Hand-over note after the customer visit

A gift and travel retailer wants a rechargeable handheld fan with a desk stand. Its buyers are commuters and office workers who carry the fan in a bag and stand it by the keyboard. It should look like a small animal: a round head, two upright ears, pastel body and gold-coloured accents. They expect 200,000 a year. It is a middle-priced gift, so cost matters, but it mustn't look cheap.

What they need:

- **Size:** head at most 100 mm wide and 45 mm deep; handle at most 32 mm thick in either direction, for small hands; at most 230 mm tall when standing in its stand. The stand takes up at most 55 mm of desk.
- **Weight:** at most 180 g, fan and stand together.
- **Air:** at least 3 m/s just in front of the guard at top speed.
- **Battery:** at least 1 hour at top speed. A full charge within 3.5 hours with the fan off, from a 5 V, 1 A USB supply. They already stock Micro-B leads, so it must take those, also while it stands on the desk.
- **Control:** three speeds, off and a soft light, all worked by one thumb. Flat things pressing on it in a full bag mustn't switch it on.
- **Safety:** no opening in front or behind may let an 8.5 mm probe through to the blades.
- **Desk use:** running at top speed, it mustn't tip on a surface sloping 8 degrees in any direction. It should lift out with one hand while the stand stays put.
- **Knocks:** it must survive a 1 m fall onto a hard floor, on its ears too.
- **Carrying:** a place to tie a 1.5 mm wrist cord.
- **Surroundings:** dry use, 5 to 35 °C. No water protection is asked for.

How it is built, and who makes what, is open.

**Design reasoning**

**1. What the brief means in numbers**

- One hour at 3 W needs 3 Wh, plus losses.
- A 1 m fall of a fan of about 122 g brings 0.122 × 9.81 × 1 = 1.2 J. If everything gives by 2 mm, the mean force is 600 N, possibly all on one ear.
- Air at 4.5 m/s through the blade ring pushes back with 1.2 × 0.0033 × 4.5² = 0.08 N. I use 0.09 N for tipping.

**2. One round cell sets the handle**

I choose an 18650 cell of 1,200 mAh: 3.7 × 1.2 / 3 = 1.5 h, or about 1.3 h after losses. A 14500 cell of some 800 mAh gives 1.0 h before losses, so it fails. A second 18650 adds 38 g and takes the set from 160 to 198 g, over the limit.

The cell is 18.4 mm across. With 2 mm walls and room for its ribs, a foam pad and a wire beside it, the handle becomes 26 mm wide and 28 mm deep. The control board sits above the cell, not beside it, which keeps the handle slim.

**3. A 70 mm impeller, not the largest that fits**

Seven blades with a 60 mm lead at 4,500 rpm move air at 0.060 × 75 = 4.5 m/s in theory, which leaves a third for slip. An 80 mm impeller would fit the 100 mm head, but at the same speed power rises with the fifth power of diameter: (80/70)⁵ = 1.95, and the run time drops to about 0.7 h.

The brushed 300-size motor sits behind the impeller in the rear hub. Eight crush ribs grip its can and four hooks hold it endwise. The impeller is PP, pressed on the knurled 2 mm shaft. It clears the motor hooks and the hub cap's hooks by 1.5 mm.

**4. Two shells make guard and handle together**

Separate guards and handle halves would need four mouldings. I part the whole body at mid-depth, so each ABS shell carries half the handle and one guard. Each guard has 30 spokes. The widest gap is 2 × 42.1 × sin 6° − 1.5 = 7.3 mm, which stops the probe.

Four screws from behind close the handle. Screw bosses round the rim would show through the guard, so six hooks hold the rim instead. They are 1 mm thick with barbs 10.2 mm behind the seam, and flex by 0.58 mm on closing. The seam's 1.2 mm lip stiffens the roots of four of them and leaves 9 mm to bend: 1.5 × 1 × 0.58 / 9² = 1.1% strain. Their 0.2 mm of latch play lets them fall in reliably. They add no preload, so a hard pull can open the rim by that much.

**5. Ears shaped for a fall**

Ears moulded on the shells would be split by the seam and hard to colour separately. Each ear is therefore its own ABS piece, plated gold-tone and lacquered. A cross key lies under a ledge in both shells and resists pulling.

A shoulder rests on the rim with 26 mm² outside the root: 600 / 26 = 23 MPa, against about 45 MPa at yield. That is for a blow straight down the ear. Across the tip, about 45 × 27 / 19.7 = 62 N bends the hollow root to yield, a tenth of the mean force. The shoulder lands before the tapered root can wedge the seam open. One shape serves both sides, turned half round. The wrist-cord loop stands between the ears on the rear shell.

**6. A button that a bag shouldn't press**

The button stands 0.05 mm above its gold bezel, and the switch needs 0.25 mm. At nominal sizes, something flat comes to rest on the bezel before that. A deep recess would do the same, but is harder to find by thumb.

Two moulded arms carry the button and add only about 0.1 N to the switch's 2.5 N. Short presses step through the speeds and off; a long press lights the lamp. A rib and a buttress in the rear shell back the board against the thumb.

**7. A small, heavy stand**

The ABS stand is 49.2 mm across. Six ribs guide the handle and a 0.5 mm rubber sole grips the desk. Under the socket lies a steel disc of 44.8 × 1.5 mm, 18.6 g.

An unweighted stand at the full 55 mm would resist tipping about as well. But it would weigh only some 20 g and come up more easily with the handle, so I keep the disc.

**8. Making 200,000 a year**

- **Shells, cap, button, bezel, ears, stand:** injection-moulded ABS. The front shell needs one slide for its hook barbs, the ear one for its core pin. The rest are straight pulls with drafted walls.
- **Impeller:** injection-moulded PP, gated at the hub's centre. The blades don't overlap along the axis, so two mould halves suffice.
- **Ears and bezel:** copper, nickel and brass plate under clear lacquer, with bonding areas of the ear kept free of lacquer.
- **Weight:** blanked from galvanised strip. **Sole and cell pad:** cut on steel-rule dies.
- **Board:** two-layer FR4, 21.4 × 21 mm, with Micro-B socket, charger, cell protection and a controller that senses the motor's current.
- **Bought:** motor, cell with thermistor, tactile switch, two 3 mm LEDs, four 2 × 8 screws.

**9. Putting it together**

1. Solder switch, LEDs, motor, cell and thermistor leads to the board; load its software and test it.
2. Press the motor into the rear shell and lay its wires in the wide bottom spoke.
3. Press on the impeller, with a pin through the 4 mm hole behind the shaft.
4. Lay in board and cell, and glue in the ears.
5. Lay bezel and button into the front shell and heat-stake three pins. Stick in the cell pad and snap in the hub cap.
6. Close the shells and drive the screws.
7. Glue the weight into the stand and stick on the sole.
8. Check speeds, lamp, charging and noise.

**10. Check against the brief**

- **Look:** drawn as asked, with round head, upright ears, mint body and gold accents. Whether it looks cheap is for the buyer to judge on a plated sample.
- **Head:** met; 90 mm wide (limit 100), 38 mm deep over the hubs (limit 45).
- **Handle:** met; 26 mm wide, 28.8 mm deep over the button (limit 32).
- **Height in stand:** met; 204.4 + 4.3 = 209 mm (limit 230).
- **Stand width:** met; 49.2 mm (limit 55).
- **Weight:** met; 160 g (limit 180).
- **Air:** to be tested; 4.5 m/s is the theoretical value. The 7 mm gap round the blade tips lets some air slip back.
- **Run time:** met by calculation; about 1.3 h (at least 1).
- **Charging:** estimated at 2.9 h with 0.48 A and the fan off; to be tested. At top speed or with a hot board the current drops to 0.12 A. With the fan off that would mean 1.2 / 0.12 = 10 h, so the board must stay cool enough at 35 °C.
- **Micro-B lead on the desk:** the place is met, as the socket's opening is 82 mm above the handle's foot, clear of the stand. The socket itself isn't in the model yet; its reach across the 2.2 mm from the board's edge to the outside must be set. Whether every plug seats fully through the 2 mm wall is to be tested.
- **Control:** three speeds, off and lamp on one button; the software is still to be tested on the controller.
- **Bag:** not yet shown for flat objects. There is 0.2 mm of travel in hand at nominal sizes, but the button can rise 0.35 mm on a tall switch. The tolerances of switch, board, button and bezel must be added up and kept within the 0.2 mm. A narrow object can still press the button, and if a strap or cloth then blocks the impeller, the stalled motor could overheat. The controller therefore switches the motor off when a stall has raised its current for 1 s, and leaves it off until the next press. To be tested at all three speeds with the impeller held.
- **Probe:** met; 7.3 mm against 8.5 mm.
- **Tipping:** the thrust shifts the load by 0.09 × 144 / 1.57 = 8.3 mm. With the centre of mass some 75 mm up, and 3 mm allowed for lean, it tips at about (24.2 − 3 − 8.3) / 75, or 10 degrees. To be tested.
- **One-hand lifting:** to be tested; the guide ribs clear the handle by as little as 0.05 mm. Moulding tolerance can use that up, so the ribs must be resized to suit the first mouldings.
- **1 m fall:** open; the ear's root must be made stronger against a slanting blow, then tested, ears first. The peak force exceeds the mean, and the rear rim is only 0.8 to 0.9 mm thick behind the hook barbs.
- **Cord:** met; the eye is 5.8 × 2.1 mm for a 1.5 mm cord.
- **5 to 35 °C:** to be tested; motor heat and the board's power diode need measuring with the fan running on USB.
- **Cost:** not costed; moulds, plating and bought parts need quotes, and the buyer must be asked for a target price.

On its own foot the fan tips at about 4.5 degrees when off. At top speed the thrust shifts the load by 0.09 × 140 / 1.2 = 10.5 mm, past the flat foot's edge at 8 mm, so it can fall over even on a level desk. There it belongs in the stand, and the instructions must say so.

design.py (build123d, millimetres) builds the pieces and their assembly, and ends with product, the parts list, where each made piece names the folder of its shop programs. Its other words: bodies: what moves as one, the first standing still; joins: how the copies of a body hold; joints: a tree, each at 0 in the pose drawn; stops: copies that meet at the end of a range; followers: pushed along until they touch; cables: drawn only; order: each copy with the way it comes from, and how far; show: about six seconds of the product at work; set: formed after fitting; beside: lies by the product; limbs: a latch, tab or flap that bends as part of its piece; yearly: how many are made in a year; spec: the ratings, loads, sizes and flows of such a product.

FILE: design.py
"""Rechargeable handheld fan with gold ears, and its desk stand.

Fan pieces are drawn about the fan's axis: X across, Y up, Z toward the front, 0 at the seam.
The rear shell is drawn face up like the front shell, and turned over.
"""
from functools import cache
from math import cos, degrees, radians, sin, sqrt, tan

from build123d import *


# Housing
AXIS_HEIGHT, GUARD_R = 140, 45
BORE_R = 42.3  # the rim is a few tenths thicker behind its face, to hold the hooks
HANDLE_W, FLAT_W, FOOT_R, EDGE_R = 26, 11, 6, 0.7
NECK_ANGLE = 19.5  # where the neck's blend leaves the rim, from straight down
HALF_DEPTH, WALL, RIB_T, DRAFT, PLAY = 14, 2, 1.2, 1, 0.1
LATCH_PLAY = 0.2  # behind a barb, so that it always falls in
LIP_T, LIP_H, LIP_GAP, LIP_GAP_YS = 0.95, 1.2, 30, (46, -54, -146)  # gaps at ears, board and foot
HOOKS = [(3.2, 2.2), (30, 5), (78, 5)]  # pairs of rim hooks between spokes, the first between the ears: degrees from up, width
HOOK_L, HOOK_T, HOOK_BARB, HOOK_TIP = 10, 1, 0.6, 1.7  # barb and catch are square, so a pull doesn't cam them apart
HOOK_BACK, HOOK_REACH = BORE_R + HOOK_T, HOOK_L + LATCH_PLAY
INNER_FACE = HALF_DEPTH - WALL

# Guards
SPOKES, SPOKE_W, WIDE_SPOKE_W, HUB_R = 30, 1.5, 3.5, 14.1
APRON_R, APRON_ANGLE = 39, 48
LOOP_Y, LOOP_W, LOOP_H, LOOP_BAR = 45.1, 8.4, 6.6, 1.3
LOOP_DEPTH = 4.5
SPOKE_DEPTH, SPOKE_Z, DOME = 4, 11.7, 8.5  # spokes rise from the rim at the dome's angle
SPOKE_END_R, SPOKE_L = BORE_R + 1.2, 30.4  # both ends are buried

# Hub cap
CAP_R, CAP_GROOVE = 12.3, 0.4
HUB_FACE, CAP_SEAT, CAP_FLOOR, CAP_CROWN = 18.5, 17.2, 15.7, 0.5
CAP_CATCH, CAP_HOOK_W, CAP_BARB = 12.4, 4, 0.8
CAP_SPRING = 0.25  # the cap bears at its middle; its edge flexes into this gap, and holds the barbs tight
SPIGOT_R, SPIGOT_L, SPIGOT_WALL, SPIGOT_GRIP = 2.5, 3.2, 0.9, 0.1  # pressed in, it centres the cap

# Ears
EAR_X, EAR_Y, EAR_LEAN, EAR_ROOT_R = 7.9, 44.7, 3, 3.3
EAR_SIDE = [(EAR_ROOT_R, 0), (4.1, 4.7), (4.7, 9.5), (4.9, 14), (4.5, 17.2), (2.9, 19.1), (0, 19.7)]  # radius, height
PEG_L, PEG_TAPER, EAR_CORE_R, EAR_CORE_TOP = 2.8, 0.2, 1.45, 16  # the ear's taper runs on through the rim, with no neck
KEY_W, KEY_L, KEY_T, GLUE_GAP = 4, 13, 1.1, 0.08  # a bar across the peg's end, under a ledge of each shell
SHOULDER_R, SHOULDER_W, SHOULDER_EDGE, SHOULDER_TOP = 5.2, 6, 0.5, 1.4  # lies on the rim ahead of and behind the root, and takes a blow on the tip

# Button and bezel
BUTTON_Y, BUTTON_W, BUTTON_L, MARK_R = -56, 3.8, 9.8, 1
BEZEL_W, BEZEL_L = 6.4, 12.4
BEZEL_PROUD, BUTTON_PROUD = 0.75, 0.8  # something flat meets the bezel before the switch clicks
BUTTON_PLAY, STROKE, FLANGE_T = 0.2, 0.25, 1
BUTTON_GAP = 0.35  # between its flange and the bezel, so that a tall switch is never held down
ARM_W, ARM_T, ARM_L, ANCHOR_L = 1.2, 1.1, 16, 4.6  # two spring arms carry the button from a staked anchor
STAKE_PITCH, STAKE_R, STAKE_HEAD_R, STAKE_HEAD_H = 16, 0.8, 1.4, 0.8
STAKE_ROOM = 5.2  # the button's arms and flange keep this circle free round each pin, for a staking tip of 4
FLANGE_W, FLANGE_L = STAKE_ROOM + 2 * ARM_W, STAKE_PITCH - STAKE_ROOM
BEZEL_BACK = INNER_FACE - FLANGE_T
ARM_TOP, ANCHOR_Y = BEZEL_BACK - BUTTON_GAP, -ARM_L - ANCHOR_L / 2
BUTTON_BACK = ARM_TOP - ARM_T

# Impeller: blades of constant lead, turning clockwise; points are radius and degrees clockwise from up
BLADES = 7
BLADE_EDGE = [(12, -26), (15, -22.5), (20.5, -15), (25.5, -6.5), (31, 2), (34, 7.5), (35, 13), (35.1, 20), (35, 28),
              (34.2, 35), (32.7, 38.3), (30.5, 38), (27, 33.5), (23, 26.5), (20, 22), (15, 18.5), (12, 17)]
BLADE_FIELD = [(10, 18), (40, 48), (41, 25), (39, -7.5), (10.7, -42)]  # from gap to gap, where the mould parts
BLADE_LEAD, BLADE_T, BLADE_Z = 60, 1.2, 4.1
ROTOR_R, ROTOR_BACK, ROTOR_FRONT, ROTOR_WALL, ROTOR_BOSS_R = 13, 0.2, 9.6, 1.2, 2.4
SHAFT_GRIP = 0.1  # 0.2 over the shaft's 2.1 knurl, which is drawn plain

# Motor: 300-size can with a 2 mm shaft; its seat is measured back from the seam
MOTOR_R, MOTOR_L, SHAFT_D, SHAFT_L, TERMINAL_X, TERMINAL_Y = 12.2, 12.3, 2, 11, 2.5, -5
MOTOR_SEAT, POCKET_MOUTH, POCKET_FLOOR, REAR_FACE = 15.1, 9, 17.5, 19
ANVIL_D = 4  # lets a pin back the shaft while the impeller is pressed on
MOTOR_HOOKS, CRUSH_RIBS, CRUSH_R, MOTOR_GRIP = 4, 8, 0.6, 0.1  # the ribs are drawn before the can crushes them
WIRE_D, CHANNEL_W, CHANNEL_FLOOR, PINCH_W, PINCH_RADII = 0.9, 1.8, 0.4, 1.5, (18, 28, 38)
MOTOR_FACE = MOTOR_SEAT - MOTOR_L
MOTOR_CATCH = MOTOR_FACE - LATCH_PLAY - PLAY

# Cell: 18650
CELL_R, CELL_L, CELL_Y, CRADLE_YS = 9.2, 65, -132.3, (-80, -100, -120)
PAD_W, PAD_L, PAD_T, PAD_CORNER = 8, 40, 4, 1  # drawn free; the cell squeezes it by 30%
STOP_RIB_Y, BUTTRESS_X, BUTTRESS_L = CELL_Y + CELL_L + 1.4, 1.9, 10  # the buttress also backs the board at the switch

# Board, measured from the switch
BOARD_W, BOARD_TOP, BOARD_BOTTOM, BOARD_T, BOARD_CORNER = 21.4, 10.7, -10.3, 1, 1
SWITCH_W, SWITCH_BODY_H, SWITCH_H = 4.5, 3, 7  # 4.5 mm tactile switch
PORT_Y, PORT_Z, PORT_W, PORT_H = -2, 1.3, 8.4, 3.4  # opening for the USB Micro-B socket
MOTOR_PADS, CELL_PADS = [(-1.3, 5.2), (1.3, 5.2)], [(-5.6, -7.7), (-8.4, -7.7)]  # plus, minus
SENSOR_PADS, WIRE_HOLE, BOARD_HOLE = [(7.4, -8.1), (9.4, -8.1)], 0.8, 2.2
RELIEF_W, RELIEF_H = 13, 1.2  # the neck posts are cut back over the LEDs' solder joints

# LEDs: 3 mm, looking up through the rim
LED_X, LED_Y, LED_Z, LED_R, LED_FLANGE_R, LED_FLANGE_T, LED_PITCH = 4.2, -45.2, 0.25, 1.5, 1.9, 1, 2.5

# Screws: 2 x 8 thread-forming
NECK_SCREWS, FOOT_SCREWS = [(-8, -48), (8, -48)], [(-4.6, -136.2), (4.6, -136.2)]
PILOT_D, PILOT_DEPTH, CLEAR_D, HEAD_ROOM_D, SCREW_SEAT, BOSS_R, TUBE_R = 1.6, 9.5, 2.4, 4.2, 2.4, 2.1, 3.2
SCREWS = NECK_SCREWS + FOOT_SCREWS

# Stand
STAND_R, STAND_H, STAND_RIM, DISH_R, DISH_DEPTH, STAND_AT, STAND_TURN = 24.6, 31, 1.6, 12, 3.5, (71.5, 11), -6
SOCKET_ROUND = 1.2
SOCKET_FLOOR, SOCKET_PLAY, STAND_RIBS = 3.5, 0.25, 4
GUIDE_R, GUIDE_PITCH, GUIDE_TOP, REST_Y, REST_H = 1.2, 8.6, 25, 8, 0.3  # ribs that take up the socket's play, and two ledges under the handle's foot
WEIGHT_R, WEIGHT_T, SOLE_R, SOLE_T = STAND_R - WALL - 2 * PLAY, SOCKET_FLOOR - WALL, 24.2, 0.5  # steel disc and non-slip sole

UP, DOWN = (Align.CENTER, Align.CENTER, Align.MIN), (Align.CENTER, Align.CENTER, Align.MAX)
SLOPE = tan(radians(DRAFT))
EAR_PLACES = [Pos(s * EAR_X, EAR_Y) * Rot(Z=-s * EAR_LEAN) * Rot(X=-90) * Rot(Z=90 - s * 90) for s in (-1, 1)]
LED_PLACES = [Pos(s * LED_X, LED_Y, LED_Z) * Rot(X=-90) for s in (-1, 1)]
HOOK_PLACES = [(Rot(Z=90 + s * angle), width) for angle, width in HOOKS for s in (-1, 1)]
MOTOR_HOOK_PLACES = [Rot(Z=(k + 0.5) * 360 / MOTOR_HOOKS) for k in range(MOTOR_HOOKS)]
TURNED_OVER = Rot(Y=180)


def polar(r, clockwise):
    return r * sin(radians(clockwise)), r * cos(radians(clockwise))


def dome_z(r):
    """Height of the middle of the spokes at radius r."""
    return SPOKE_Z + (BORE_R - r) * tan(radians(DOME))


def handle_x(z, inset=0):
    """Half width of the handle: each side is an arc, centred just past the seam for draft."""
    past, rise = 0.5, (HANDLE_W - FLAT_W) / 2
    r = (rise**2 + (HALF_DEPTH + past) ** 2) / (2 * rise)
    return HANDLE_W / 2 - r + sqrt((r - inset) ** 2 - (z + past) ** 2)


def turned(points, angle=360):
    """A profile of (radius, z) or (radius, z, corner radius), revolved about Z and centred on +X."""
    with BuildPart() as part:
        with BuildSketch(Plane.XZ) as profile:
            Polygon(*(p[:2] for p in points), align=None)
            for r, z, corner in (p for p in points if len(p) == 3):
                fillet(profile.vertices().sort_by_distance((r, z))[0], corner)
        revolve(axis=Axis.Z, revolution_arc=angle)
    return part.part.rotate(Axis.Z, -angle / 2) if angle < 360 else part.part


def block(x, y, width, length, z0, z1, draft=0.75):
    """A block of this size at z0, which grows by its draft toward z1."""
    with BuildPart() as part:
        with BuildSketch(Plane.XY.offset(z0)), Locations((x, y)):
            Rectangle(width, length)
        extrude(amount=z1 - z0, taper=-draft)
    return part.part


def posts(places, radius, z):
    """Drafted round posts from z up into the wall."""
    with BuildPart() as part:
        with Locations([(x, y, z) for x, y in places]):
            Cone(radius, radius + HALF_DEPTH * SLOPE, HALF_DEPTH, align=UP)
    return part.solids()


def outline(z, inset):
    """Rim, neck and handle, as seen from the front at height z."""
    r, x, s = GUARD_R - inset - z * SLOPE, handle_x(z, inset), sin(radians(NECK_ANGLE))
    blend = (r * s - x) / (1 - s)
    (rim_x, rim_y), neck_y = polar(r, 180 - NECK_ANGLE), -(r + blend) * cos(radians(NECK_ANGLE))
    with BuildSketch() as sketch:
        with BuildLine():
            ThreePointArc((rim_x, rim_y), (0, r), (-rim_x, rim_y))
            RadiusArc((-rim_x, rim_y), (-x, neck_y), blend)
            Polyline((-x, neck_y), (-x, -AXIS_HEIGHT - 2), (x, -AXIS_HEIGHT - 2), (x, neck_y))
            RadiusArc((x, neck_y), (rim_x, rim_y), blend)
        make_face()
    return sketch.face()


@cache
def body(inset=0, start=0):
    """Half the housing as a solid, or the same so much further in."""
    top, foot = HALF_DEPTH - inset, inset - AXIS_HEIGHT
    levels = [start + (top + 0.3 - start) * k / 7 for k in range(8)]
    with BuildPart() as part:
        loft([Pos(Z=z) * outline(z, inset) for z in levels])
        with BuildSketch(Plane.YZ) as side:
            Polygon((foot - 3 * SLOPE, -3), (2 * GUARD_R, -3), (2 * GUARD_R, top), (foot + top * SLOPE, top), align=None)
            fillet(side.vertices().sort_by_distance((foot, top))[0], FOOT_R - inset)
        extrude(amount=2 * GUARD_R, both=True, mode=Mode.INTERSECT)
        if not inset:
            flanks = part.faces().filter_by(GeomType.BSPLINE)
            fillet([e for e in (part.faces() - flanks).edges() if e in flanks.edges() and e.center().Z > 1], EDGE_R)
    return part.part


def hollows(ribs):
    """The room in a shell's handle, round its posts and ribs, and the bore of its rim."""
    with BuildPart() as handle:
        add(body(WALL, -2))
        Cone(GUARD_R - 0.3, GUARD_R, HALF_DEPTH, align=UP, mode=Mode.SUBTRACT)
        add(ribs, mode=Mode.SUBTRACT)
    waist, top = SPOKE_Z - 0.3, HALF_DEPTH + 0.05
    r = BORE_R - waist * SLOPE
    return [handle.part, turned([(0, -2), (BORE_R + 2 * SLOPE, -2), (r, waist), (r, waist + 0.7),
                                 (r + 0.5, top, EDGE_R), (r + 1.5, top), (r + 1.5, top + 1), (0, top + 1)])]


def lip(height, play=0):
    """The step that locates the shells on each other."""
    with BuildPart() as part:
        loft([Pos(Z=z) * outline(0, WALL - LIP_T - play + abs(z) * 2 * SLOPE) for z in (0, height)])
        with Locations([(0, y) for y in LIP_GAP_YS]):
            Box(LIP_GAP - 4 * play, LIP_GAP - 4 * play, HALF_DEPTH, mode=Mode.SUBTRACT)
    return part.part


def spoke_plane(clockwise):
    """The section plane at a spoke's outer end; its y points out of the guard."""
    inward = (0, -cos(radians(DOME)), sin(radians(DOME)))
    plane = Plane((0, SPOKE_END_R, dome_z(SPOKE_END_R)), x_dir=(1, 0, 0), z_dir=inward)
    return Plane(Rot(Z=-clockwise) * plane.location)


def spokes(bottom_width):
    """A guard's spokes: oval, but for the wide one at the bottom."""
    with BuildPart() as oval:
        with BuildSketch(spoke_plane(0)):
            Ellipse(SPOKE_DEPTH / 2, SPOKE_W / 2, rotation=90)
        extrude(amount=SPOKE_L)
    with BuildPart() as wide:
        with BuildSketch(spoke_plane(180)):
            RectangleRounded(bottom_width, SPOKE_DEPTH, 0.4)
        extrude(amount=SPOKE_L)
    return [wide.part, *(Rot(Z=k * 360 / SPOKES) * oval.part for k in range(SPOKES) if k != SPOKES // 2)]


def peg(play=0):
    """An ear's tapered root and its key, or their seat, which runs on through the rim."""
    r, end = EAR_ROOT_R + play, -PEG_L - (WALL if play else 0)
    with BuildPart() as part:
        with BuildSketch(Plane.XZ), Locations((0, KEY_T - PEG_L + play)):
            Rectangle(KEY_W + 2 * play, 2 * PEG_L, align=(Align.CENTER, Align.MAX))
        extrude(amount=KEY_L / 2 + 2 * play, both=True, taper=0.6)
        split(bisect_by=Plane.XY.offset(end))
        add(turned([(0, 0.3), (r, 0), (r + end * PEG_TAPER, end), (0, end)]))
    return part.part


def seam_openings(turn=Location()):
    """Holes for the ears' pegs, the LEDs and the USB socket, which both shells share."""
    r, flange, step = LED_R + PLAY, LED_FLANGE_R + PLAY, LED_FLANGE_T + PLAY
    seat, lamp = peg(GLUE_GAP), turned([(0, 4), (r, 4), (r, step), (flange, step), (flange, -0.3), (0, -0.3)])
    with BuildPart() as port:
        with BuildSketch(Plane.YZ.offset(BOARD_W / 2 - 0.5)), Locations((BUTTON_Y + PORT_Y, PORT_Z)):
            RectangleRounded(PORT_W, PORT_H, 0.4)
        extrude(amount=2 * WALL)
    return [turn * hole for hole in [*(p * seat for p in EAR_PLACES), *(p * lamp for p in LED_PLACES), port.part]]


def arc_strip(points, width, z0, z1, draft):
    """A hook, or its recess: a revolved profile between two drafted sides."""
    with BuildPart() as part:
        add(turned(points, 30))
        add(block(points[0][0], 0, 6, width, z0, z1, draft), mode=Mode.INTERSECT)
    return part.part


def make_front_shell(staked=True):
    barb, tip, hub_in, floor = HOOK_BACK + HOOK_BARB, -HOOK_REACH - HOOK_TIP, CAP_R + CAP_GROOVE, CAP_SEAT - CAP_SPRING
    hook = [(BORE_R, 0), (HOOK_BACK, 0), (HOOK_BACK, -HOOK_REACH), (barb, -HOOK_REACH), (barb - 0.03, -HOOK_REACH - 0.3),
            (HOOK_BACK - 0.1, tip), (BORE_R + 0.11, tip)]
    with BuildPart() as bosses:
        add(posts(SCREWS, BOSS_R, 0))
        add(block(0, NECK_SCREWS[0][1], RELIEF_W, 3 * BOSS_R, RELIEF_H, -1), mode=Mode.SUBTRACT)
    with BuildPart() as shell:
        add([body(), lip(-LIP_H)])
        add(hollows(bosses.solids()), mode=Mode.SUBTRACT)
        add([place * arc_strip(hook, width, 0, tip, -DRAFT) for place, width in HOOK_PLACES])
        # Hub, with a seat, a collar and two slots for the cap
        add(turned([(SPIGOT_R + 0.3, CAP_SEAT), (SPIGOT_R + RIB_T, CAP_SEAT), (SPIGOT_R + 2 * RIB_T, floor), (hub_in, floor), (hub_in, HUB_FACE, 0.35),
                    (HUB_R, HUB_FACE, 0.35), (HUB_R, CAP_FLOOR), (HUB_R - 0.1, CAP_CATCH), (hub_in + 0.05, CAP_CATCH), (hub_in, CAP_FLOOR),
                    (SPIGOT_R + RIB_T + 0.05, CAP_FLOOR), (SPIGOT_R + RIB_T, CAP_SEAT - SPIGOT_L), (SPIGOT_R, CAP_SEAT - SPIGOT_L), (SPIGOT_R, CAP_SEAT - 0.3)]))
        with PolarLocations(0, 2):
            add(turned([(hub_in - 2, CAP_FLOOR - PLAY), (hub_in, CAP_FLOOR - PLAY), (hub_in, CAP_SEAT), (hub_in - 2, CAP_SEAT)], 26), mode=Mode.SUBTRACT)
        add(spokes(WIDE_SPOKE_W))
        add(seam_openings(), mode=Mode.SUBTRACT)
        with Locations(SCREWS):
            Cone(PILOT_D / 2 + 0.03, PILOT_D / 2 - 0.09, PILOT_DEPTH, align=UP, mode=Mode.SUBTRACT)
        # Opening for the bezel, two pins that are staked over its flange, and one over the button's anchor
        with BuildSketch(Plane.XY.offset(BEZEL_BACK)), Locations((0, BUTTON_Y)):
            SlotOverall(BEZEL_L + 2 * PLAY, BEZEL_W + 2 * PLAY, rotation=90)
        extrude(amount=2 * WALL, mode=Mode.SUBTRACT)
        with Locations((0, BUTTON_Y)), Locations((0, STAKE_PITCH / 2, BEZEL_BACK), (0, -STAKE_PITCH / 2, BEZEL_BACK), (0, ANCHOR_Y, ARM_TOP)):
            Cone(STAKE_R, STAKE_R + WALL * SLOPE, WALL, align=UP)
            if staked:
                Cylinder(STAKE_HEAD_R, STAKE_HEAD_H, align=DOWN)
            else:
                Cone(STAKE_R - 0.05, STAKE_R, STAKE_HEAD_H * (STAKE_HEAD_R / STAKE_R) ** 2, align=DOWN)
    return shell.part


def hook_notch(width):
    """A notch inside the rear rim, open to the back; its floor is a hook's catch."""
    r, top = HOOK_BACK + HOOK_BARB + 0.02, HALF_DEPTH + 1
    return arc_strip([(BORE_R - 1, HOOK_L), (r, HOOK_L), (r + 0.05, top), (BORE_R - 1.5, top)], width + 0.3, HOOK_L, top, 3)


def motor_vent():
    """A vent that runs up under a motor hook and forms its catch."""
    return block(MOTOR_R - 0.75, 0, 1.6, 4.4, MOTOR_CATCH, REAR_FACE + 1, 2.5)


def motor_pocket():
    """The rear hub: a ledge, crush ribs that grip the can, hooks over its face, and a hole behind its shaft."""
    bore = MOTOR_R + PLAY
    rib = turned([(0, MOTOR_SEAT - 5), (CRUSH_R / 3, MOTOR_SEAT - 5), (CRUSH_R, MOTOR_SEAT - 3), (CRUSH_R, MOTOR_SEAT), (0, MOTOR_SEAT)])
    with BuildPart() as hook:
        for z, inner, outer, width in ((POCKET_MOUTH + 1, -0.4, 1.55, 4.2), (MOTOR_CATCH, -0.55, 1.4, 3.9), (MOTOR_CATCH - 1.15, 0.2, 1.35, 3.8)):
            with BuildSketch(Plane.XY.offset(z)), Locations((MOTOR_R + (inner + outer) / 2, 0)):
                Rectangle(outer - inner, width)
        loft(ruled=True)
    with BuildPart() as pocket:
        add(turned([(ANVIL_D / 2, REAR_FACE), (HUB_R, REAR_FACE, 0.5), (HUB_R, dome_z(HUB_R) - 0.2), (HUB_R - 0.17, POCKET_MOUTH), (bore + PLAY, POCKET_MOUTH),
                    (bore, MOTOR_SEAT), (MOTOR_R - 1, MOTOR_SEAT), (MOTOR_R - 1.1, POCKET_FLOOR, 0.5), (ANVIL_D / 2, POCKET_FLOOR)]))
        with PolarLocations(MOTOR_R - MOTOR_GRIP + CRUSH_R, CRUSH_RIBS, start_angle=180 / CRUSH_RIBS):
            add(rib)
        with Locations(MOTOR_HOOK_PLACES):
            add(hook.part)
            add(motor_vent(), mode=Mode.SUBTRACT)
    return pocket.part


def wire_channel():
    """From inside the hub, along the wide spoke and through the rim; pairs of ribs pinch the wires."""
    with BuildPart() as channel:
        with BuildSketch(spoke_plane(180).offset(-4)), Locations((0, CHANNEL_FLOOR)):
            Trapezoid(CHANNEL_W + 2 * HALF_DEPTH * SLOPE, HALF_DEPTH, 90 - DRAFT, align=(Align.CENTER, Align.MAX))
        extrude(amount=SPOKE_L + 7)
        for r in PINCH_RADII:
            with Locations((0, -r, dome_z(r) + 1)), GridLocations(PINCH_W + 2 * CRUSH_R, 0, 2, 1):
                Cone(CRUSH_R - SPOKE_DEPTH * SLOPE, CRUSH_R, SPOKE_DEPTH, align=DOWN, mode=Mode.SUBTRACT)
    return channel.part

def make_rear_shell():
    end, bay = HOOK_REACH, CELL_R + 2 * PLAY
    recess = [(BORE_R - 1, 0), (HOOK_BACK + 1.5 * PLAY, 0), (HOOK_BACK + 0.02, end), (BORE_R - 1, end)]
    with BuildPart() as ribs:  # cell cradle, cell stop with its buttress, screw tubes and their ties to the rim
        add([block(0, y, HANDLE_W, RIB_T, 3, HALF_DEPTH) for y in CRADLE_YS])
        with Locations((0, 0, CELL_R - bay)):
            Cylinder(bay, 2 * AXIS_HEIGHT, rotation=(90, 0, 0), mode=Mode.SUBTRACT)
        add(block(0, STOP_RIB_Y, HANDLE_W, RIB_T, BOARD_T, HALF_DEPTH))
        add(block(BUTTRESS_X, STOP_RIB_Y + BUTTRESS_L / 2, RIB_T, BUTTRESS_L, BOARD_T, HALF_DEPTH))
        add([*posts(NECK_SCREWS, BOSS_R, BOARD_T), *posts(NECK_SCREWS, TUBE_R, BOARD_T + 0.3), *posts(FOOT_SCREWS, TUBE_R, 0)])
        add([block(0.9 * x, y + TUBE_R, TUBE_R, TUBE_R, BOARD_T + 0.3, HALF_DEPTH) for x, y in NECK_SCREWS])
    with BuildPart() as loop:
        for inset, lean, mode in ((0, SLOPE, Mode.ADD), (LOOP_BAR, -SLOPE, Mode.SUBTRACT)):
            for z in (0, LOOP_DEPTH):
                with BuildSketch(Plane.XY.offset(z)), Locations((0, LOOP_Y)):
                    Ellipse(LOOP_W / 2 - inset - z * lean, LOOP_H / 2 - inset - z * lean)
            loft(mode=mode)
        fillet(loop.edges().group_by(Axis.Z)[-1], 0.5)
    apron = turned([(r, dome_z(r) + s * WALL / 2) for r, s in ((APRON_R, -1), (SPOKE_END_R, -1), (SPOKE_END_R, 1), (APRON_R, 1))], APRON_ANGLE)
    with BuildPart() as shell:
        add([body(), loop.part])
        add(hollows(ribs.solids()), mode=Mode.SUBTRACT)
        add(lip(LIP_H + 2 * PLAY, PLAY), mode=Mode.SUBTRACT)
        add(motor_pocket())
        add(spokes(CHANNEL_W + 2 * RIB_T))
        add(Rot(Z=-90) * apron)
        add([place * cut for place, width in HOOK_PLACES for cut in (arc_strip(recess, width + 0.5, 0, end, -DRAFT), hook_notch(width))], mode=Mode.SUBTRACT)
        add(wire_channel(), mode=Mode.SUBTRACT)
        add(seam_openings(TURNED_OVER), mode=Mode.SUBTRACT)
        with Locations(SCREWS):
            Cylinder(CLEAR_D / 2, SCREW_SEAT, align=UP, mode=Mode.SUBTRACT)
        add(posts(SCREWS, HEAD_ROOM_D / 2, SCREW_SEAT), mode=Mode.SUBTRACT)
    return shell.part


def make_hub_cap():
    root, tip, r, end = CAP_SEAT + 0.5, CAP_CATCH - 1.3, SPIGOT_R + SPIGOT_GRIP / 2, CAP_SEAT - SPIGOT_L
    hook = arc_strip([(CAP_R - 1, root), (CAP_R - 0.1, root), (CAP_R, CAP_SEAT), (CAP_R + 0.35, CAP_CATCH), (CAP_R + CAP_BARB, CAP_CATCH),
                      (CAP_R + CAP_BARB, CAP_CATCH - 0.2), (CAP_R + 0.2, tip), (CAP_R - 0.5, tip)], CAP_HOOK_W, tip - 1, root, 3)
    with BuildPart() as cap:
        with BuildSketch(Plane.XZ) as section:
            with BuildLine():
                Polyline((0, HUB_FACE + CAP_CROWN), (0, CAP_SEAT), (CAP_R, CAP_SEAT), (CAP_R, HUB_FACE))
                TangentArc((0, HUB_FACE + CAP_CROWN), (CAP_R, HUB_FACE), tangent=(1, 0))
            make_face()
            fillet(section.vertices().sort_by_distance((CAP_R, HUB_FACE))[0], 0.4)
        revolve(axis=Axis.Z)
        with PolarLocations(0, 2):
            add(hook)
        add(turned([(r, CAP_SEAT), (r, end + 0.3), (r - 0.2, end), (r - SPIGOT_WALL, end), (r - SPIGOT_WALL - 0.05, CAP_SEAT)]))
    return cap.part


def make_ear():
    with BuildPart() as shoulder:  # narrower than the root, and hollowed to the rim's curve
        with BuildSketch(Plane.XZ):
            Rectangle(SHOULDER_W, 2 * PEG_L)
        extrude(amount=KEY_L / 2, both=True, taper=DRAFT)
        add(turned([(0, -PEG_L), (SHOULDER_R, -PEG_L), (SHOULDER_R, SHOULDER_EDGE, 0.4), (EAR_ROOT_R, SHOULDER_TOP), (0, SHOULDER_TOP)]), mode=Mode.INTERSECT)
        with Locations(EAR_PLACES[1].inverse()):
            Cylinder(GUARD_R + GLUE_GAP / 2, KEY_L, mode=Mode.SUBTRACT)
    with BuildPart() as ear:
        with BuildSketch(Plane.XZ):
            with BuildLine():
                Spline(*EAR_SIDE, tangents=((PEG_TAPER, 1), (-1, 0)))
                Polyline(EAR_SIDE[-1], (0, 0), EAR_SIDE[0])
            make_face()
        revolve(axis=Axis.Z)
        add([peg(), shoulder.part])
        add(turned([(0, -PEG_L), (EAR_CORE_R, -PEG_L), (EAR_CORE_R - 0.25, EAR_CORE_TOP, 0.8), (0, EAR_CORE_TOP)]), mode=Mode.SUBTRACT)
    return ear.part


def make_bezel():
    with BuildPart() as bezel:
        with BuildSketch(Plane.XY.offset(BEZEL_BACK)):
            SlotOverall(STAKE_PITCH + 4, BEZEL_W + 2, rotation=90)
            with GridLocations(0, STAKE_PITCH, 1, 2):
                Circle(STAKE_R + PLAY, mode=Mode.SUBTRACT)
        extrude(amount=FLANGE_T)
        with BuildSketch(Plane.XY.offset(INNER_FACE)):
            SlotOverall(BEZEL_L, BEZEL_W, rotation=90)
        extrude(amount=WALL + BEZEL_PROUD)
        with BuildSketch(Plane.XY.offset(BEZEL_BACK)):
            SlotOverall(BUTTON_L + 2 * BUTTON_PLAY, BUTTON_W + 2 * BUTTON_PLAY, rotation=90)
        extrude(amount=2 * WALL, taper=0.6, mode=Mode.SUBTRACT)
        fillet(bezel.edges().group_by(Axis.Z)[-1], 0.5)
    return bezel.part


def make_button():
    top = HALF_DEPTH + BUTTON_PROUD
    with BuildPart() as button:
        with BuildSketch(Plane.XY.offset(BUTTON_BACK)):
            SlotOverall(FLANGE_L, FLANGE_W, rotation=90)
            with GridLocations(FLANGE_W - ARM_W, 0, 2, 1):
                Rectangle(ARM_W, ARM_L + ANCHOR_L, align=(Align.CENTER, Align.MAX))
        extrude(amount=ARM_T)
        with BuildSketch(Plane.XY.offset(ARM_TOP)), Locations((0, ANCHOR_Y)):
            Rectangle(FLANGE_W, ANCHOR_L)
            Circle(STAKE_R + PLAY, mode=Mode.SUBTRACT)
        extrude(amount=INNER_FACE - ARM_TOP)
        with BuildSketch(Plane.XY.offset(ARM_TOP)):
            SlotOverall(BUTTON_L, BUTTON_W, rotation=90)
        extrude(amount=top - ARM_TOP, taper=0.6)
        fillet(button.edges().group_by(Axis.Z)[-1], 0.3)
        with BuildSketch(Plane.XY.offset(BUTTON_BACK)):
            SlotOverall(BUTTON_L - 2, BUTTON_W - 2, rotation=90)
        extrude(amount=top - BUTTON_BACK - RIB_T, taper=DRAFT, mode=Mode.SUBTRACT)
        with Locations((0, 0, SWITCH_H)):  # stem that bears on the switch
            Cone(1.1, 1.25, top - SWITCH_H - 1, align=UP)
        with Locations((0, 0, top)):
            Torus(MARK_R, 0.12, mode=Mode.SUBTRACT)
    return button.part


def blade_layer(plan, ahead, behind, draft=0):
    """What lies within a plan and between two heights, ahead of and behind the top blade's screw surface."""
    z0, height, per_mm = -5, 15, 360 / BLADE_LEAD
    first, last = ((BLADE_Z - z0 + 1 + dz) * per_mm for dz in (ahead, -behind))
    with BuildSketch(Plane.XY.offset(z0 - 1)) as sector:
        Polygon(polar(8, first), polar(8, last), polar(60, last), polar(60, first), align=None)
    with BuildPart() as part:
        extrude(Pos(Z=z0) * plan, amount=height, dir=(0, 0, 1), taper=draft)
        add(Solid.extrude_linear_with_rotation(sector.sketch.face(), (0, 0, z0 - 1), (0, 0, height + 2), (height + 2) * per_mm), mode=Mode.INTERSECT)
    return part.part


def behind_blade():
    with BuildSketch() as plan:
        Polygon(*(polar(*p) for p in BLADE_FIELD), align=None)
    return blade_layer(plan.face(), 0, 17, 3)


def make_impeller():
    height, under, boss = ROTOR_FRONT - ROTOR_BACK, ROTOR_FRONT - ROTOR_WALL, ROTOR_BACK + 1.5
    inner, bore, shaft_end = ROTOR_R - ROTOR_WALL, (SHAFT_D - SHAFT_GRIP) / 2, SHAFT_L - MOTOR_FACE
    with BuildSketch() as plan:
        with BuildLine():
            edge = Spline(*(polar(*p) for p in BLADE_EDGE))
            Line(edge @ 1, edge @ 0)
        make_face()
    with BuildPart() as root:  # behind each blade the hub's draft runs the other way
        with Locations((0, 0, ROTOR_BACK)):
            Cone(ROTOR_R + 0.05, ROTOR_R + 0.05 + height * SLOPE, height, align=UP)
        add(behind_blade(), mode=Mode.INTERSECT)
    with BuildPart() as impeller:
        with Locations((0, 0, ROTOR_BACK)):
            Cone(ROTOR_R, ROTOR_R - height * SLOPE, height, align=UP)
        with PolarLocations(0, BLADES):
            add(root.part)
            add(blade_layer(plan.face(), BLADE_T / 2, BLADE_T / 2))
        add(turned([(0, 0), (inner, 0), (inner - under * SLOPE, under, 0.5), (ROTOR_BOSS_R + 0.2, under, 0.5), (ROTOR_BOSS_R, boss),
                    (bore + 0.3, boss), (bore, boss + 0.5), (bore, shaft_end), (0, shaft_end)]), mode=Mode.SUBTRACT)
    return impeller.part


def socket(play, floor):
    """The handle's section, so much larger, drafted upward from its floor."""
    with BuildPart() as part:
        for z in (floor, STAND_H):
            more = play + (z - SOCKET_FLOOR) * SLOPE * 0.6
            x, y = handle_x(HALF_DEPTH + more, -more), HALF_DEPTH + more
            with BuildSketch(Plane.XY.offset(z)) as section:
                with BuildLine():
                    for s in (1, -1):
                        ThreePointArc((s * x, -s * y), (s * (HANDLE_W / 2 + more), 0), (s * x, s * y))
                        Line((s * x, s * y), (-s * x, s * y))
                make_face()
                fillet(section.vertices(), SOCKET_ROUND + more)
        loft()
        fillet(part.edges().group_by(Axis.Z)[0], play + 0.2)
    return part.part


def drum(inset, corner):
    """The stand's tapered drum with its dished top, or the same so much further in."""
    r, top, dish = STAND_R - inset, STAND_H - inset, STAND_H - inset - DISH_DEPTH
    return turned([(0, 0), (r, 0), (r - top * SLOPE, top, corner), (r - top * SLOPE - STAND_RIM + inset / 3, top), (DISH_R, dish), (0, dish)])


def make_stand():
    guide = turned([(0, SOCKET_FLOOR), (GUIDE_R, SOCKET_FLOOR), (GUIDE_R - 0.2, GUIDE_TOP), (GUIDE_R - 0.7, GUIDE_TOP + 1.5), (0, GUIDE_TOP + 1.5)])
    with BuildPart() as underside:  # hollow and ribbed
        add(drum(WALL, 0.8))
        add(socket(SOCKET_PLAY + WALL, SOCKET_FLOOR - WALL), mode=Mode.SUBTRACT)
        with PolarLocations(0, STAND_RIBS, start_angle=45):
            add(block(STAND_R - 5, 0, 12, RIB_T - 0.2, SOCKET_FLOOR + 1, STAND_H, 0.6), mode=Mode.SUBTRACT)
    with BuildPart() as stand:
        add(drum(0, 0.5))
        add(socket(SOCKET_PLAY, SOCKET_FLOOR), mode=Mode.SUBTRACT)
        fillet([e for e in stand.edges(Select.LAST) if abs(e.center().Z - STAND_H + DISH_DEPTH) < 1.5 and e.length > FLAT_W / 3], SOCKET_ROUND)
        with GridLocations(HANDLE_W + 2 * GUIDE_R + PLAY, 0, 2, 1):
            add(guide)
        with GridLocations(GUIDE_PITCH, 2 * (HALF_DEPTH + GUIDE_R), 2, 2):
            add(guide)
        add([block(0, s * REST_Y, FLAT_W, RIB_T, SOCKET_FLOOR + REST_H, SOCKET_FLOOR) for s in (-1, 1)])
        add(underside.part, mode=Mode.SUBTRACT)
    return stand.part


def make_weight():
    with BuildPart() as weight:
        Cylinder(WEIGHT_R, WEIGHT_T, align=UP)
    return weight.part


def make_sole():
    with BuildPart() as sole:
        Cylinder(SOLE_R, SOLE_T, align=UP)
    return sole.part


def make_cell_pad():
    with BuildPart() as pad:
        with BuildSketch():
            RectangleRounded(PAD_W, PAD_L, PAD_CORNER)
        extrude(amount=PAD_T)
    return pad.part


def make_board():
    with BuildPart() as board:
        with BuildSketch():
            with Locations((0, (BOARD_TOP + BOARD_BOTTOM) / 2)):
                RectangleRounded(BOARD_W, BOARD_TOP - BOARD_BOTTOM, BOARD_CORNER)
            with Locations([(x, y - BUTTON_Y) for x, y in NECK_SCREWS]):
                Circle(BOARD_HOLE / 2, mode=Mode.SUBTRACT)
            with Locations(MOTOR_PADS + CELL_PADS + SENSOR_PADS):
                Circle(WIRE_HOLE / 2, mode=Mode.SUBTRACT)
        extrude(amount=BOARD_T)
    return board.part


def make_motor():
    bush = SHAFT_D / 2 + 0.02
    with BuildPart() as motor:
        add(turned([(bush, -MOTOR_L), (MOTOR_R, -MOTOR_L), (MOTOR_R, 0), (3.2, 0), (3.2, 1.2), (bush, 1.2)]))
        with Locations((0, TERMINAL_Y, -MOTOR_L)), GridLocations(2 * TERMINAL_X, 0, 2, 1):
            Box(1.5, 0.4, 2, align=DOWN)
    return motor.part


def make_motor_shaft():
    return turned([(0, -MOTOR_L - 0.5), (SHAFT_D / 2, -MOTOR_L - 0.5), (SHAFT_D / 2, SHAFT_L), (0, SHAFT_L)])


def make_switch():
    with BuildPart() as switch:
        Box(SWITCH_W, SWITCH_W, SWITCH_BODY_H, align=UP)
        with Locations((0, 0, 1)):
            Cylinder(1.3, SWITCH_BODY_H, align=UP, mode=Mode.SUBTRACT)
    return switch.part


def make_switch_plunger():
    return turned([(0, 1 + STROKE), (1.25, 1 + STROKE), (1.25, SWITCH_H), (0, SWITCH_H)])


def make_cell():
    return turned([(0, 0), (CELL_R, 0, 0.5), (CELL_R, CELL_L - 1.2, 0.5), (3.3, CELL_L - 1.2), (3.3, CELL_L), (0, CELL_L)])


def make_led():
    with BuildPart() as led:
        add(turned([(0, 0), (LED_FLANGE_R, 0), (LED_FLANGE_R, LED_FLANGE_T), (LED_R, LED_FLANGE_T), (LED_R, 5.2, LED_R - 0.1), (0, 5.2)]))
        with GridLocations(LED_PITCH, 0, 2, 1):
            Box(2 * LED_Z, 2 * LED_Z, 4, align=DOWN)
    return led.part


def make_screw():
    with BuildPart() as screw:
        add(turned([(0, -8), (0.2, -8), (1, -6.4), (1, 0), (1.9, 0), (1.9, 1.65, 0.9), (0, 1.65)]))
        with Locations((0, 0, 1.65)), PolarLocations(0, 2, angular_range=180):
            Box(1.9, 0.5, 2, mode=Mode.SUBTRACT)
    return screw.part


def at(x, y, z):
    """A point of the fan, where it stands."""
    return [x, -z, AXIS_HEIGHT + y]


def wire(colour, *path):
    points = [Vector(at(*p)) for p in path]
    ways = [(points[min(k + 1, len(path) - 1)] - points[max(k - 1, 0)]).normalized() for k in range(len(path))]
    return {"d": WIRE_D, "finish": f"{colour} plastic", "through": [["frame", list(p), list(way)] for p, way in zip(points, ways)]}


def motor_wire(colour, pad):
    """From a terminal, down the channel and through the neck, to the back of the board."""
    side, y = (1 if pad[0] > 0 else -1), BUTTON_Y + pad[1]
    channel = [(side * WIRE_D / 2, -r, WIRE_D / 2 - CHANNEL_FLOOR - dome_z(r)) for r in (10, 14, 28, 41, 45)]
    return wire(colour, (side * TERMINAL_X, TERMINAL_Y, -MOTOR_SEAT - 1.2), *channel, (pad[0], y + 1, -7), (pad[0], y, -3), (pad[0], y, -BOARD_T))


def cell_wire(colour, pad, *path):
    x, y = pad[0], BUTTON_Y + pad[1]
    return wire(colour, *path, (x, y - 1.2, 3.8), (x, y, 2), (x, y, 0))


FAN = Pos(Z=AXIS_HEIGHT) * Rot(X=90)
AT_SWITCH = FAN * Pos(Y=BUTTON_Y)
STAND = Pos(*STAND_AT, SOLE_T) * Rot(Z=STAND_TURN)

if __name__ == "__main__":
    ear, led, screw = make_ear(), make_led(), make_screw()
    assembly = Compound(children=[
        FAN * TURNED_OVER * make_rear_shell(),  # Rear shell-1
        FAN * make_front_shell(),  # Front shell-1
        FAN * make_hub_cap(),  # Hub cap-1
        *[FAN * place * ear for place in EAR_PLACES],  # Ear
        AT_SWITCH * make_bezel(),  # Bezel-1
        AT_SWITCH * make_button(),  # Button-1
        FAN * make_impeller(),  # Impeller-1
        FAN * Pos(Z=-MOTOR_FACE) * make_motor(),  # Motor-1
        FAN * Pos(Z=-MOTOR_FACE) * make_motor_shaft(),  # Motor shaft-1
        AT_SWITCH * Pos(Z=-BOARD_T) * make_board(),  # Board-1
        AT_SWITCH * make_switch(),  # Switch-1
        AT_SWITCH * make_switch_plunger(),  # Switch plunger-1
        FAN * LED_PLACES[0] * led,  # Charge LED-1
        FAN * LED_PLACES[1] * led,  # Lamp LED-1
        FAN * Pos(Y=CELL_Y) * Rot(X=-90) * make_cell(),  # Cell-1
        FAN * Pos(0, CELL_Y + CELL_L / 2, INNER_FACE - PAD_T) * make_cell_pad(),  # Cell pad-1
        *[FAN * Pos(x, y, -SCREW_SEAT) * TURNED_OVER * screw for x, y in SCREWS],  # Screw
        STAND * make_stand(),  # Stand-1
        STAND * make_weight(),  # Weight-1
        STAND * Pos(Z=-SOLE_T) * make_sole(),  # Sole-1
    ])

FRONT, BACK, BELOW = [0, -1, 0], [0, 1, 0], [0, 0, -1]
PRESSED = degrees(STROKE / ARM_L)
MINT, GOLD = "#b0c6b6 plastic", "#e6c8a4 polished gold"
MOTOR = "brushed DC motor, 300 size, 3.7 V 3 W 4500 rpm, knurled 2 mm shaft"
SWITCH = "tactile switch 4.5 x 4.5 x 7, 2.5 N"

product = {
    "name": "Rechargeable handheld fan with desk stand",
    "yearly": 200000,

    "pieces": {
        "Rear shell": {"folder": "rear_shell", "material": "ABS", "finish": MINT},
        "Front shell": {"folder": "front_shell", "material": "ABS", "finish": MINT, "set": True},
        "Hub cap": {"folder": "hub_cap", "material": "ABS", "finish": MINT},
        "Ear": {"folder": "ear", "material": "ABS", "finish": GOLD},
        "Bezel": {"folder": "bezel", "material": "ABS", "finish": GOLD},
        "Button": {"folder": "button", "material": "ABS", "finish": MINT},
        "Impeller": {"folder": "impeller", "material": "PP", "finish": "#e2e0e3 plastic"},
        "Stand": {"folder": "stand", "material": "ABS", "finish": MINT},
        "Weight": {"folder": "weight", "material": "galvanised steel DX51D", "finish": "zinc steel"},
        "Sole": {"folder": "sole", "material": "rubber EPDM", "finish": "#b0c6b6 rubber"},
        "Cell pad": {"folder": "cell_pad", "material": "foam", "finish": "black foam"},
        "Board": {"folder": "board", "material": "FR4", "finish": "green"},
        "Motor": {"bought": MOTOR, "finish": "zinc steel", "material": "steel", "grams": 21},
        "Motor shaft": {"bought": MOTOR, "finish": "steel", "material": "steel", "grams": 0.55},
        "Switch": {"bought": SWITCH, "finish": "black plastic", "grams": 0.2},
        "Switch plunger": {"bought": SWITCH, "finish": "black plastic", "grams": 0.05},
        "Charge LED": {"bought": "LED 3", "finish": "#5a2020 plastic"},
        "Lamp LED": {"bought": "LED 3", "finish": "clear"},
        "Cell": {"bought": "Li-ion cell 18650, 3.7 V 1200 mAh, with solder tabs and 10k thermistor", "finish": "#2850b4 plastic", "grams": 38},  # tabs, tape and thermistor aren't drawn
        "Screw": {"bought": "TAPPING 2x8"},
    },
    "bodies": {"frame": ["Rear shell-1"], "rotor": ["Impeller-1", "Motor shaft-1"], "plunger": ["Switch plunger-1"]},
    "joins": [
        ["Front shell-1", "Rear shell-1", "snap"],
        ["Hub cap-1", "Front shell-1", "snap"],
        ["Hub cap-1", "Front shell-1", "press"],  # on its spigot
        ["Front shell-1", "Bezel-1", "stake"],
        ["Front shell-1", "Button-1", "stake"],
        ["Ear-1", "Rear shell-1", "glue"],  # acrylic adhesive on peg, key and shoulder
        ["Ear-2", "Rear shell-1", "glue"],
        ["Weight-1", "Stand-1", "glue"],  # under the socket's floor
        ["Sole-1", "Stand-1", "glue"],  # by its self-adhesive back
        ["Sole-1", "Weight-1", "glue"],
        ["Cell pad-1", "Front shell-1", "glue"],  # by its self-adhesive back
        ["Motor-1", "Rear shell-1", "press"],  # on the crush ribs
        ["Motor-1", "Rear shell-1", "snap"],
        ["Impeller-1", "Motor shaft-1", "press"],
        ["Switch-1", "Board-1", "solder"],
        ["Charge LED-1", "Board-1", "solder"],
        ["Lamp LED-1", "Board-1", "solder"],
    ],
    "joints": [
        {"name": "spin", "type": "hinge", "on": "frame", "moves": "rotor", "at": at(0, 0, 0), "axis": BACK},
        {"name": "click", "type": "slide", "on": "frame", "moves": "plunger", "at": at(0, BUTTON_Y, SWITCH_H), "axis": BACK, "range": [0, STROKE]},
    ],
    "limbs": [{"name": "press", "of": "Button-1", "box": [[-BEZEL_W, -ARM_L, SWITCH_H - 1], [BEZEL_W, BEZEL_L, HALF_DEPTH + WALL]],
               "at": at(0, BUTTON_Y - ARM_L, ARM_TOP - ARM_T / 2), "axis": [-1, 0, 0], "range": [0, PRESSED]}],
    "followers": [{"joint": "click", "between": ["Switch plunger-1", "press"], "toward": -1}],  # the switch's dome returns its plunger
    "stops": [
        {"joint": "press", "at": PRESSED, "between": ["press", "Switch plunger-1"]},
        {"joint": "click", "at": STROKE, "between": ["Switch plunger-1", "Switch-1"]},
    ],
    "order": [
        {"put": ["Rear shell-1"]},
        {"put": ["Motor-1", "Motor shaft-1"], "from": FRONT, "travel": 30},
        {"put": ["Impeller-1"], "from": FRONT, "travel": 20},  # against an anvil pin on the shaft's rear end
        {"group": "board", "steps": [
            {"put": ["Board-1"]},
            {"put": ["Switch-1", "Switch plunger-1"], "from": FRONT, "travel": 10},
            {"put": ["Charge LED-1", "Lamp LED-1"], "from": FRONT, "travel": 10}]},
        {"put": ["@board"], "from": FRONT, "travel": 15},  # motor and cell already hang on it by their soldered wires
        {"put": ["Cell-1"], "from": FRONT, "travel": 20},
        {"put": ["Ear-1", "Ear-2"], "from": FRONT, "travel": 15},
        {"group": "front", "steps": [
            {"put": ["Bezel-1", "Button-1"]},
            {"put": ["Front shell-1"], "from": FRONT, "travel": 30},
            {"put": ["Cell pad-1"], "from": BACK, "travel": 25},
            {"put": ["Hub cap-1"], "from": FRONT, "travel": 15}]},
        {"put": ["@front"], "from": FRONT, "travel": 30},
        {"put": ["Screw-1", "Screw-2", "Screw-3", "Screw-4"], "from": BACK, "travel": 25},
        {"group": "stand", "steps": [
            {"put": ["Stand-1"]},
            {"put": ["Weight-1"], "from": BELOW, "travel": 10},
            {"put": ["Sole-1"], "from": BELOW, "travel": 10}]},
        {"put": ["@stand"], "from": [0, 0, 1], "travel": 40},
    ],
    "show": [
        {"move": {"press": PRESSED}, "seconds": 0.3},
        {"move": {"press": 0}, "seconds": 0.3},
        {"move": {"spin": 900}, "seconds": 2, "steady": True},
        {"move": {"press": PRESSED, "spin": 1440}, "seconds": 1.2, "steady": True},  # a long press lights the lamp
        {"move": {"press": 0, "spin": 1575}, "light": True, "seconds": 0.3, "steady": True},
        {"move": {"spin": 2520}, "seconds": 2.1, "steady": True},
    ],
    "cables": [
        motor_wire("red", MOTOR_PADS[0]),
        motor_wire("black", MOTOR_PADS[1]),
        cell_wire("red", CELL_PADS[0], (-2, CELL_Y + CELL_L - 0.5, 2.6)),
        cell_wire("black", CELL_PADS[1], (-3, CELL_Y, 4), (-7, CELL_Y - 0.8, 4), *((-CELL_R - 0.2, CELL_Y + y, 4) for y in (0.5, 5, 32, 60, 64))),
        *(cell_wire("yellow", pad, (CELL_R - 0.7 - k, CELL_Y + CELL_L - 3, 4 + 1.7 * k), (CELL_R - 0.5 - k, CELL_Y + CELL_L - 1, 4 + 1.7 * k))
          for k, pad in enumerate(reversed(SENSOR_PADS))),  # the thermistor is taped at the end next to the charger
    ],
    "beside": ["Stand-1", "Weight-1", "Sole-1"],  # on a desk the fan stands in it, not on its own foot
    "spec": {"volts": 3.7, "watts": 3, "run_hours": 1.3, "rpm": 4500, "grams": 160, "size": [None, None, 205]},
}
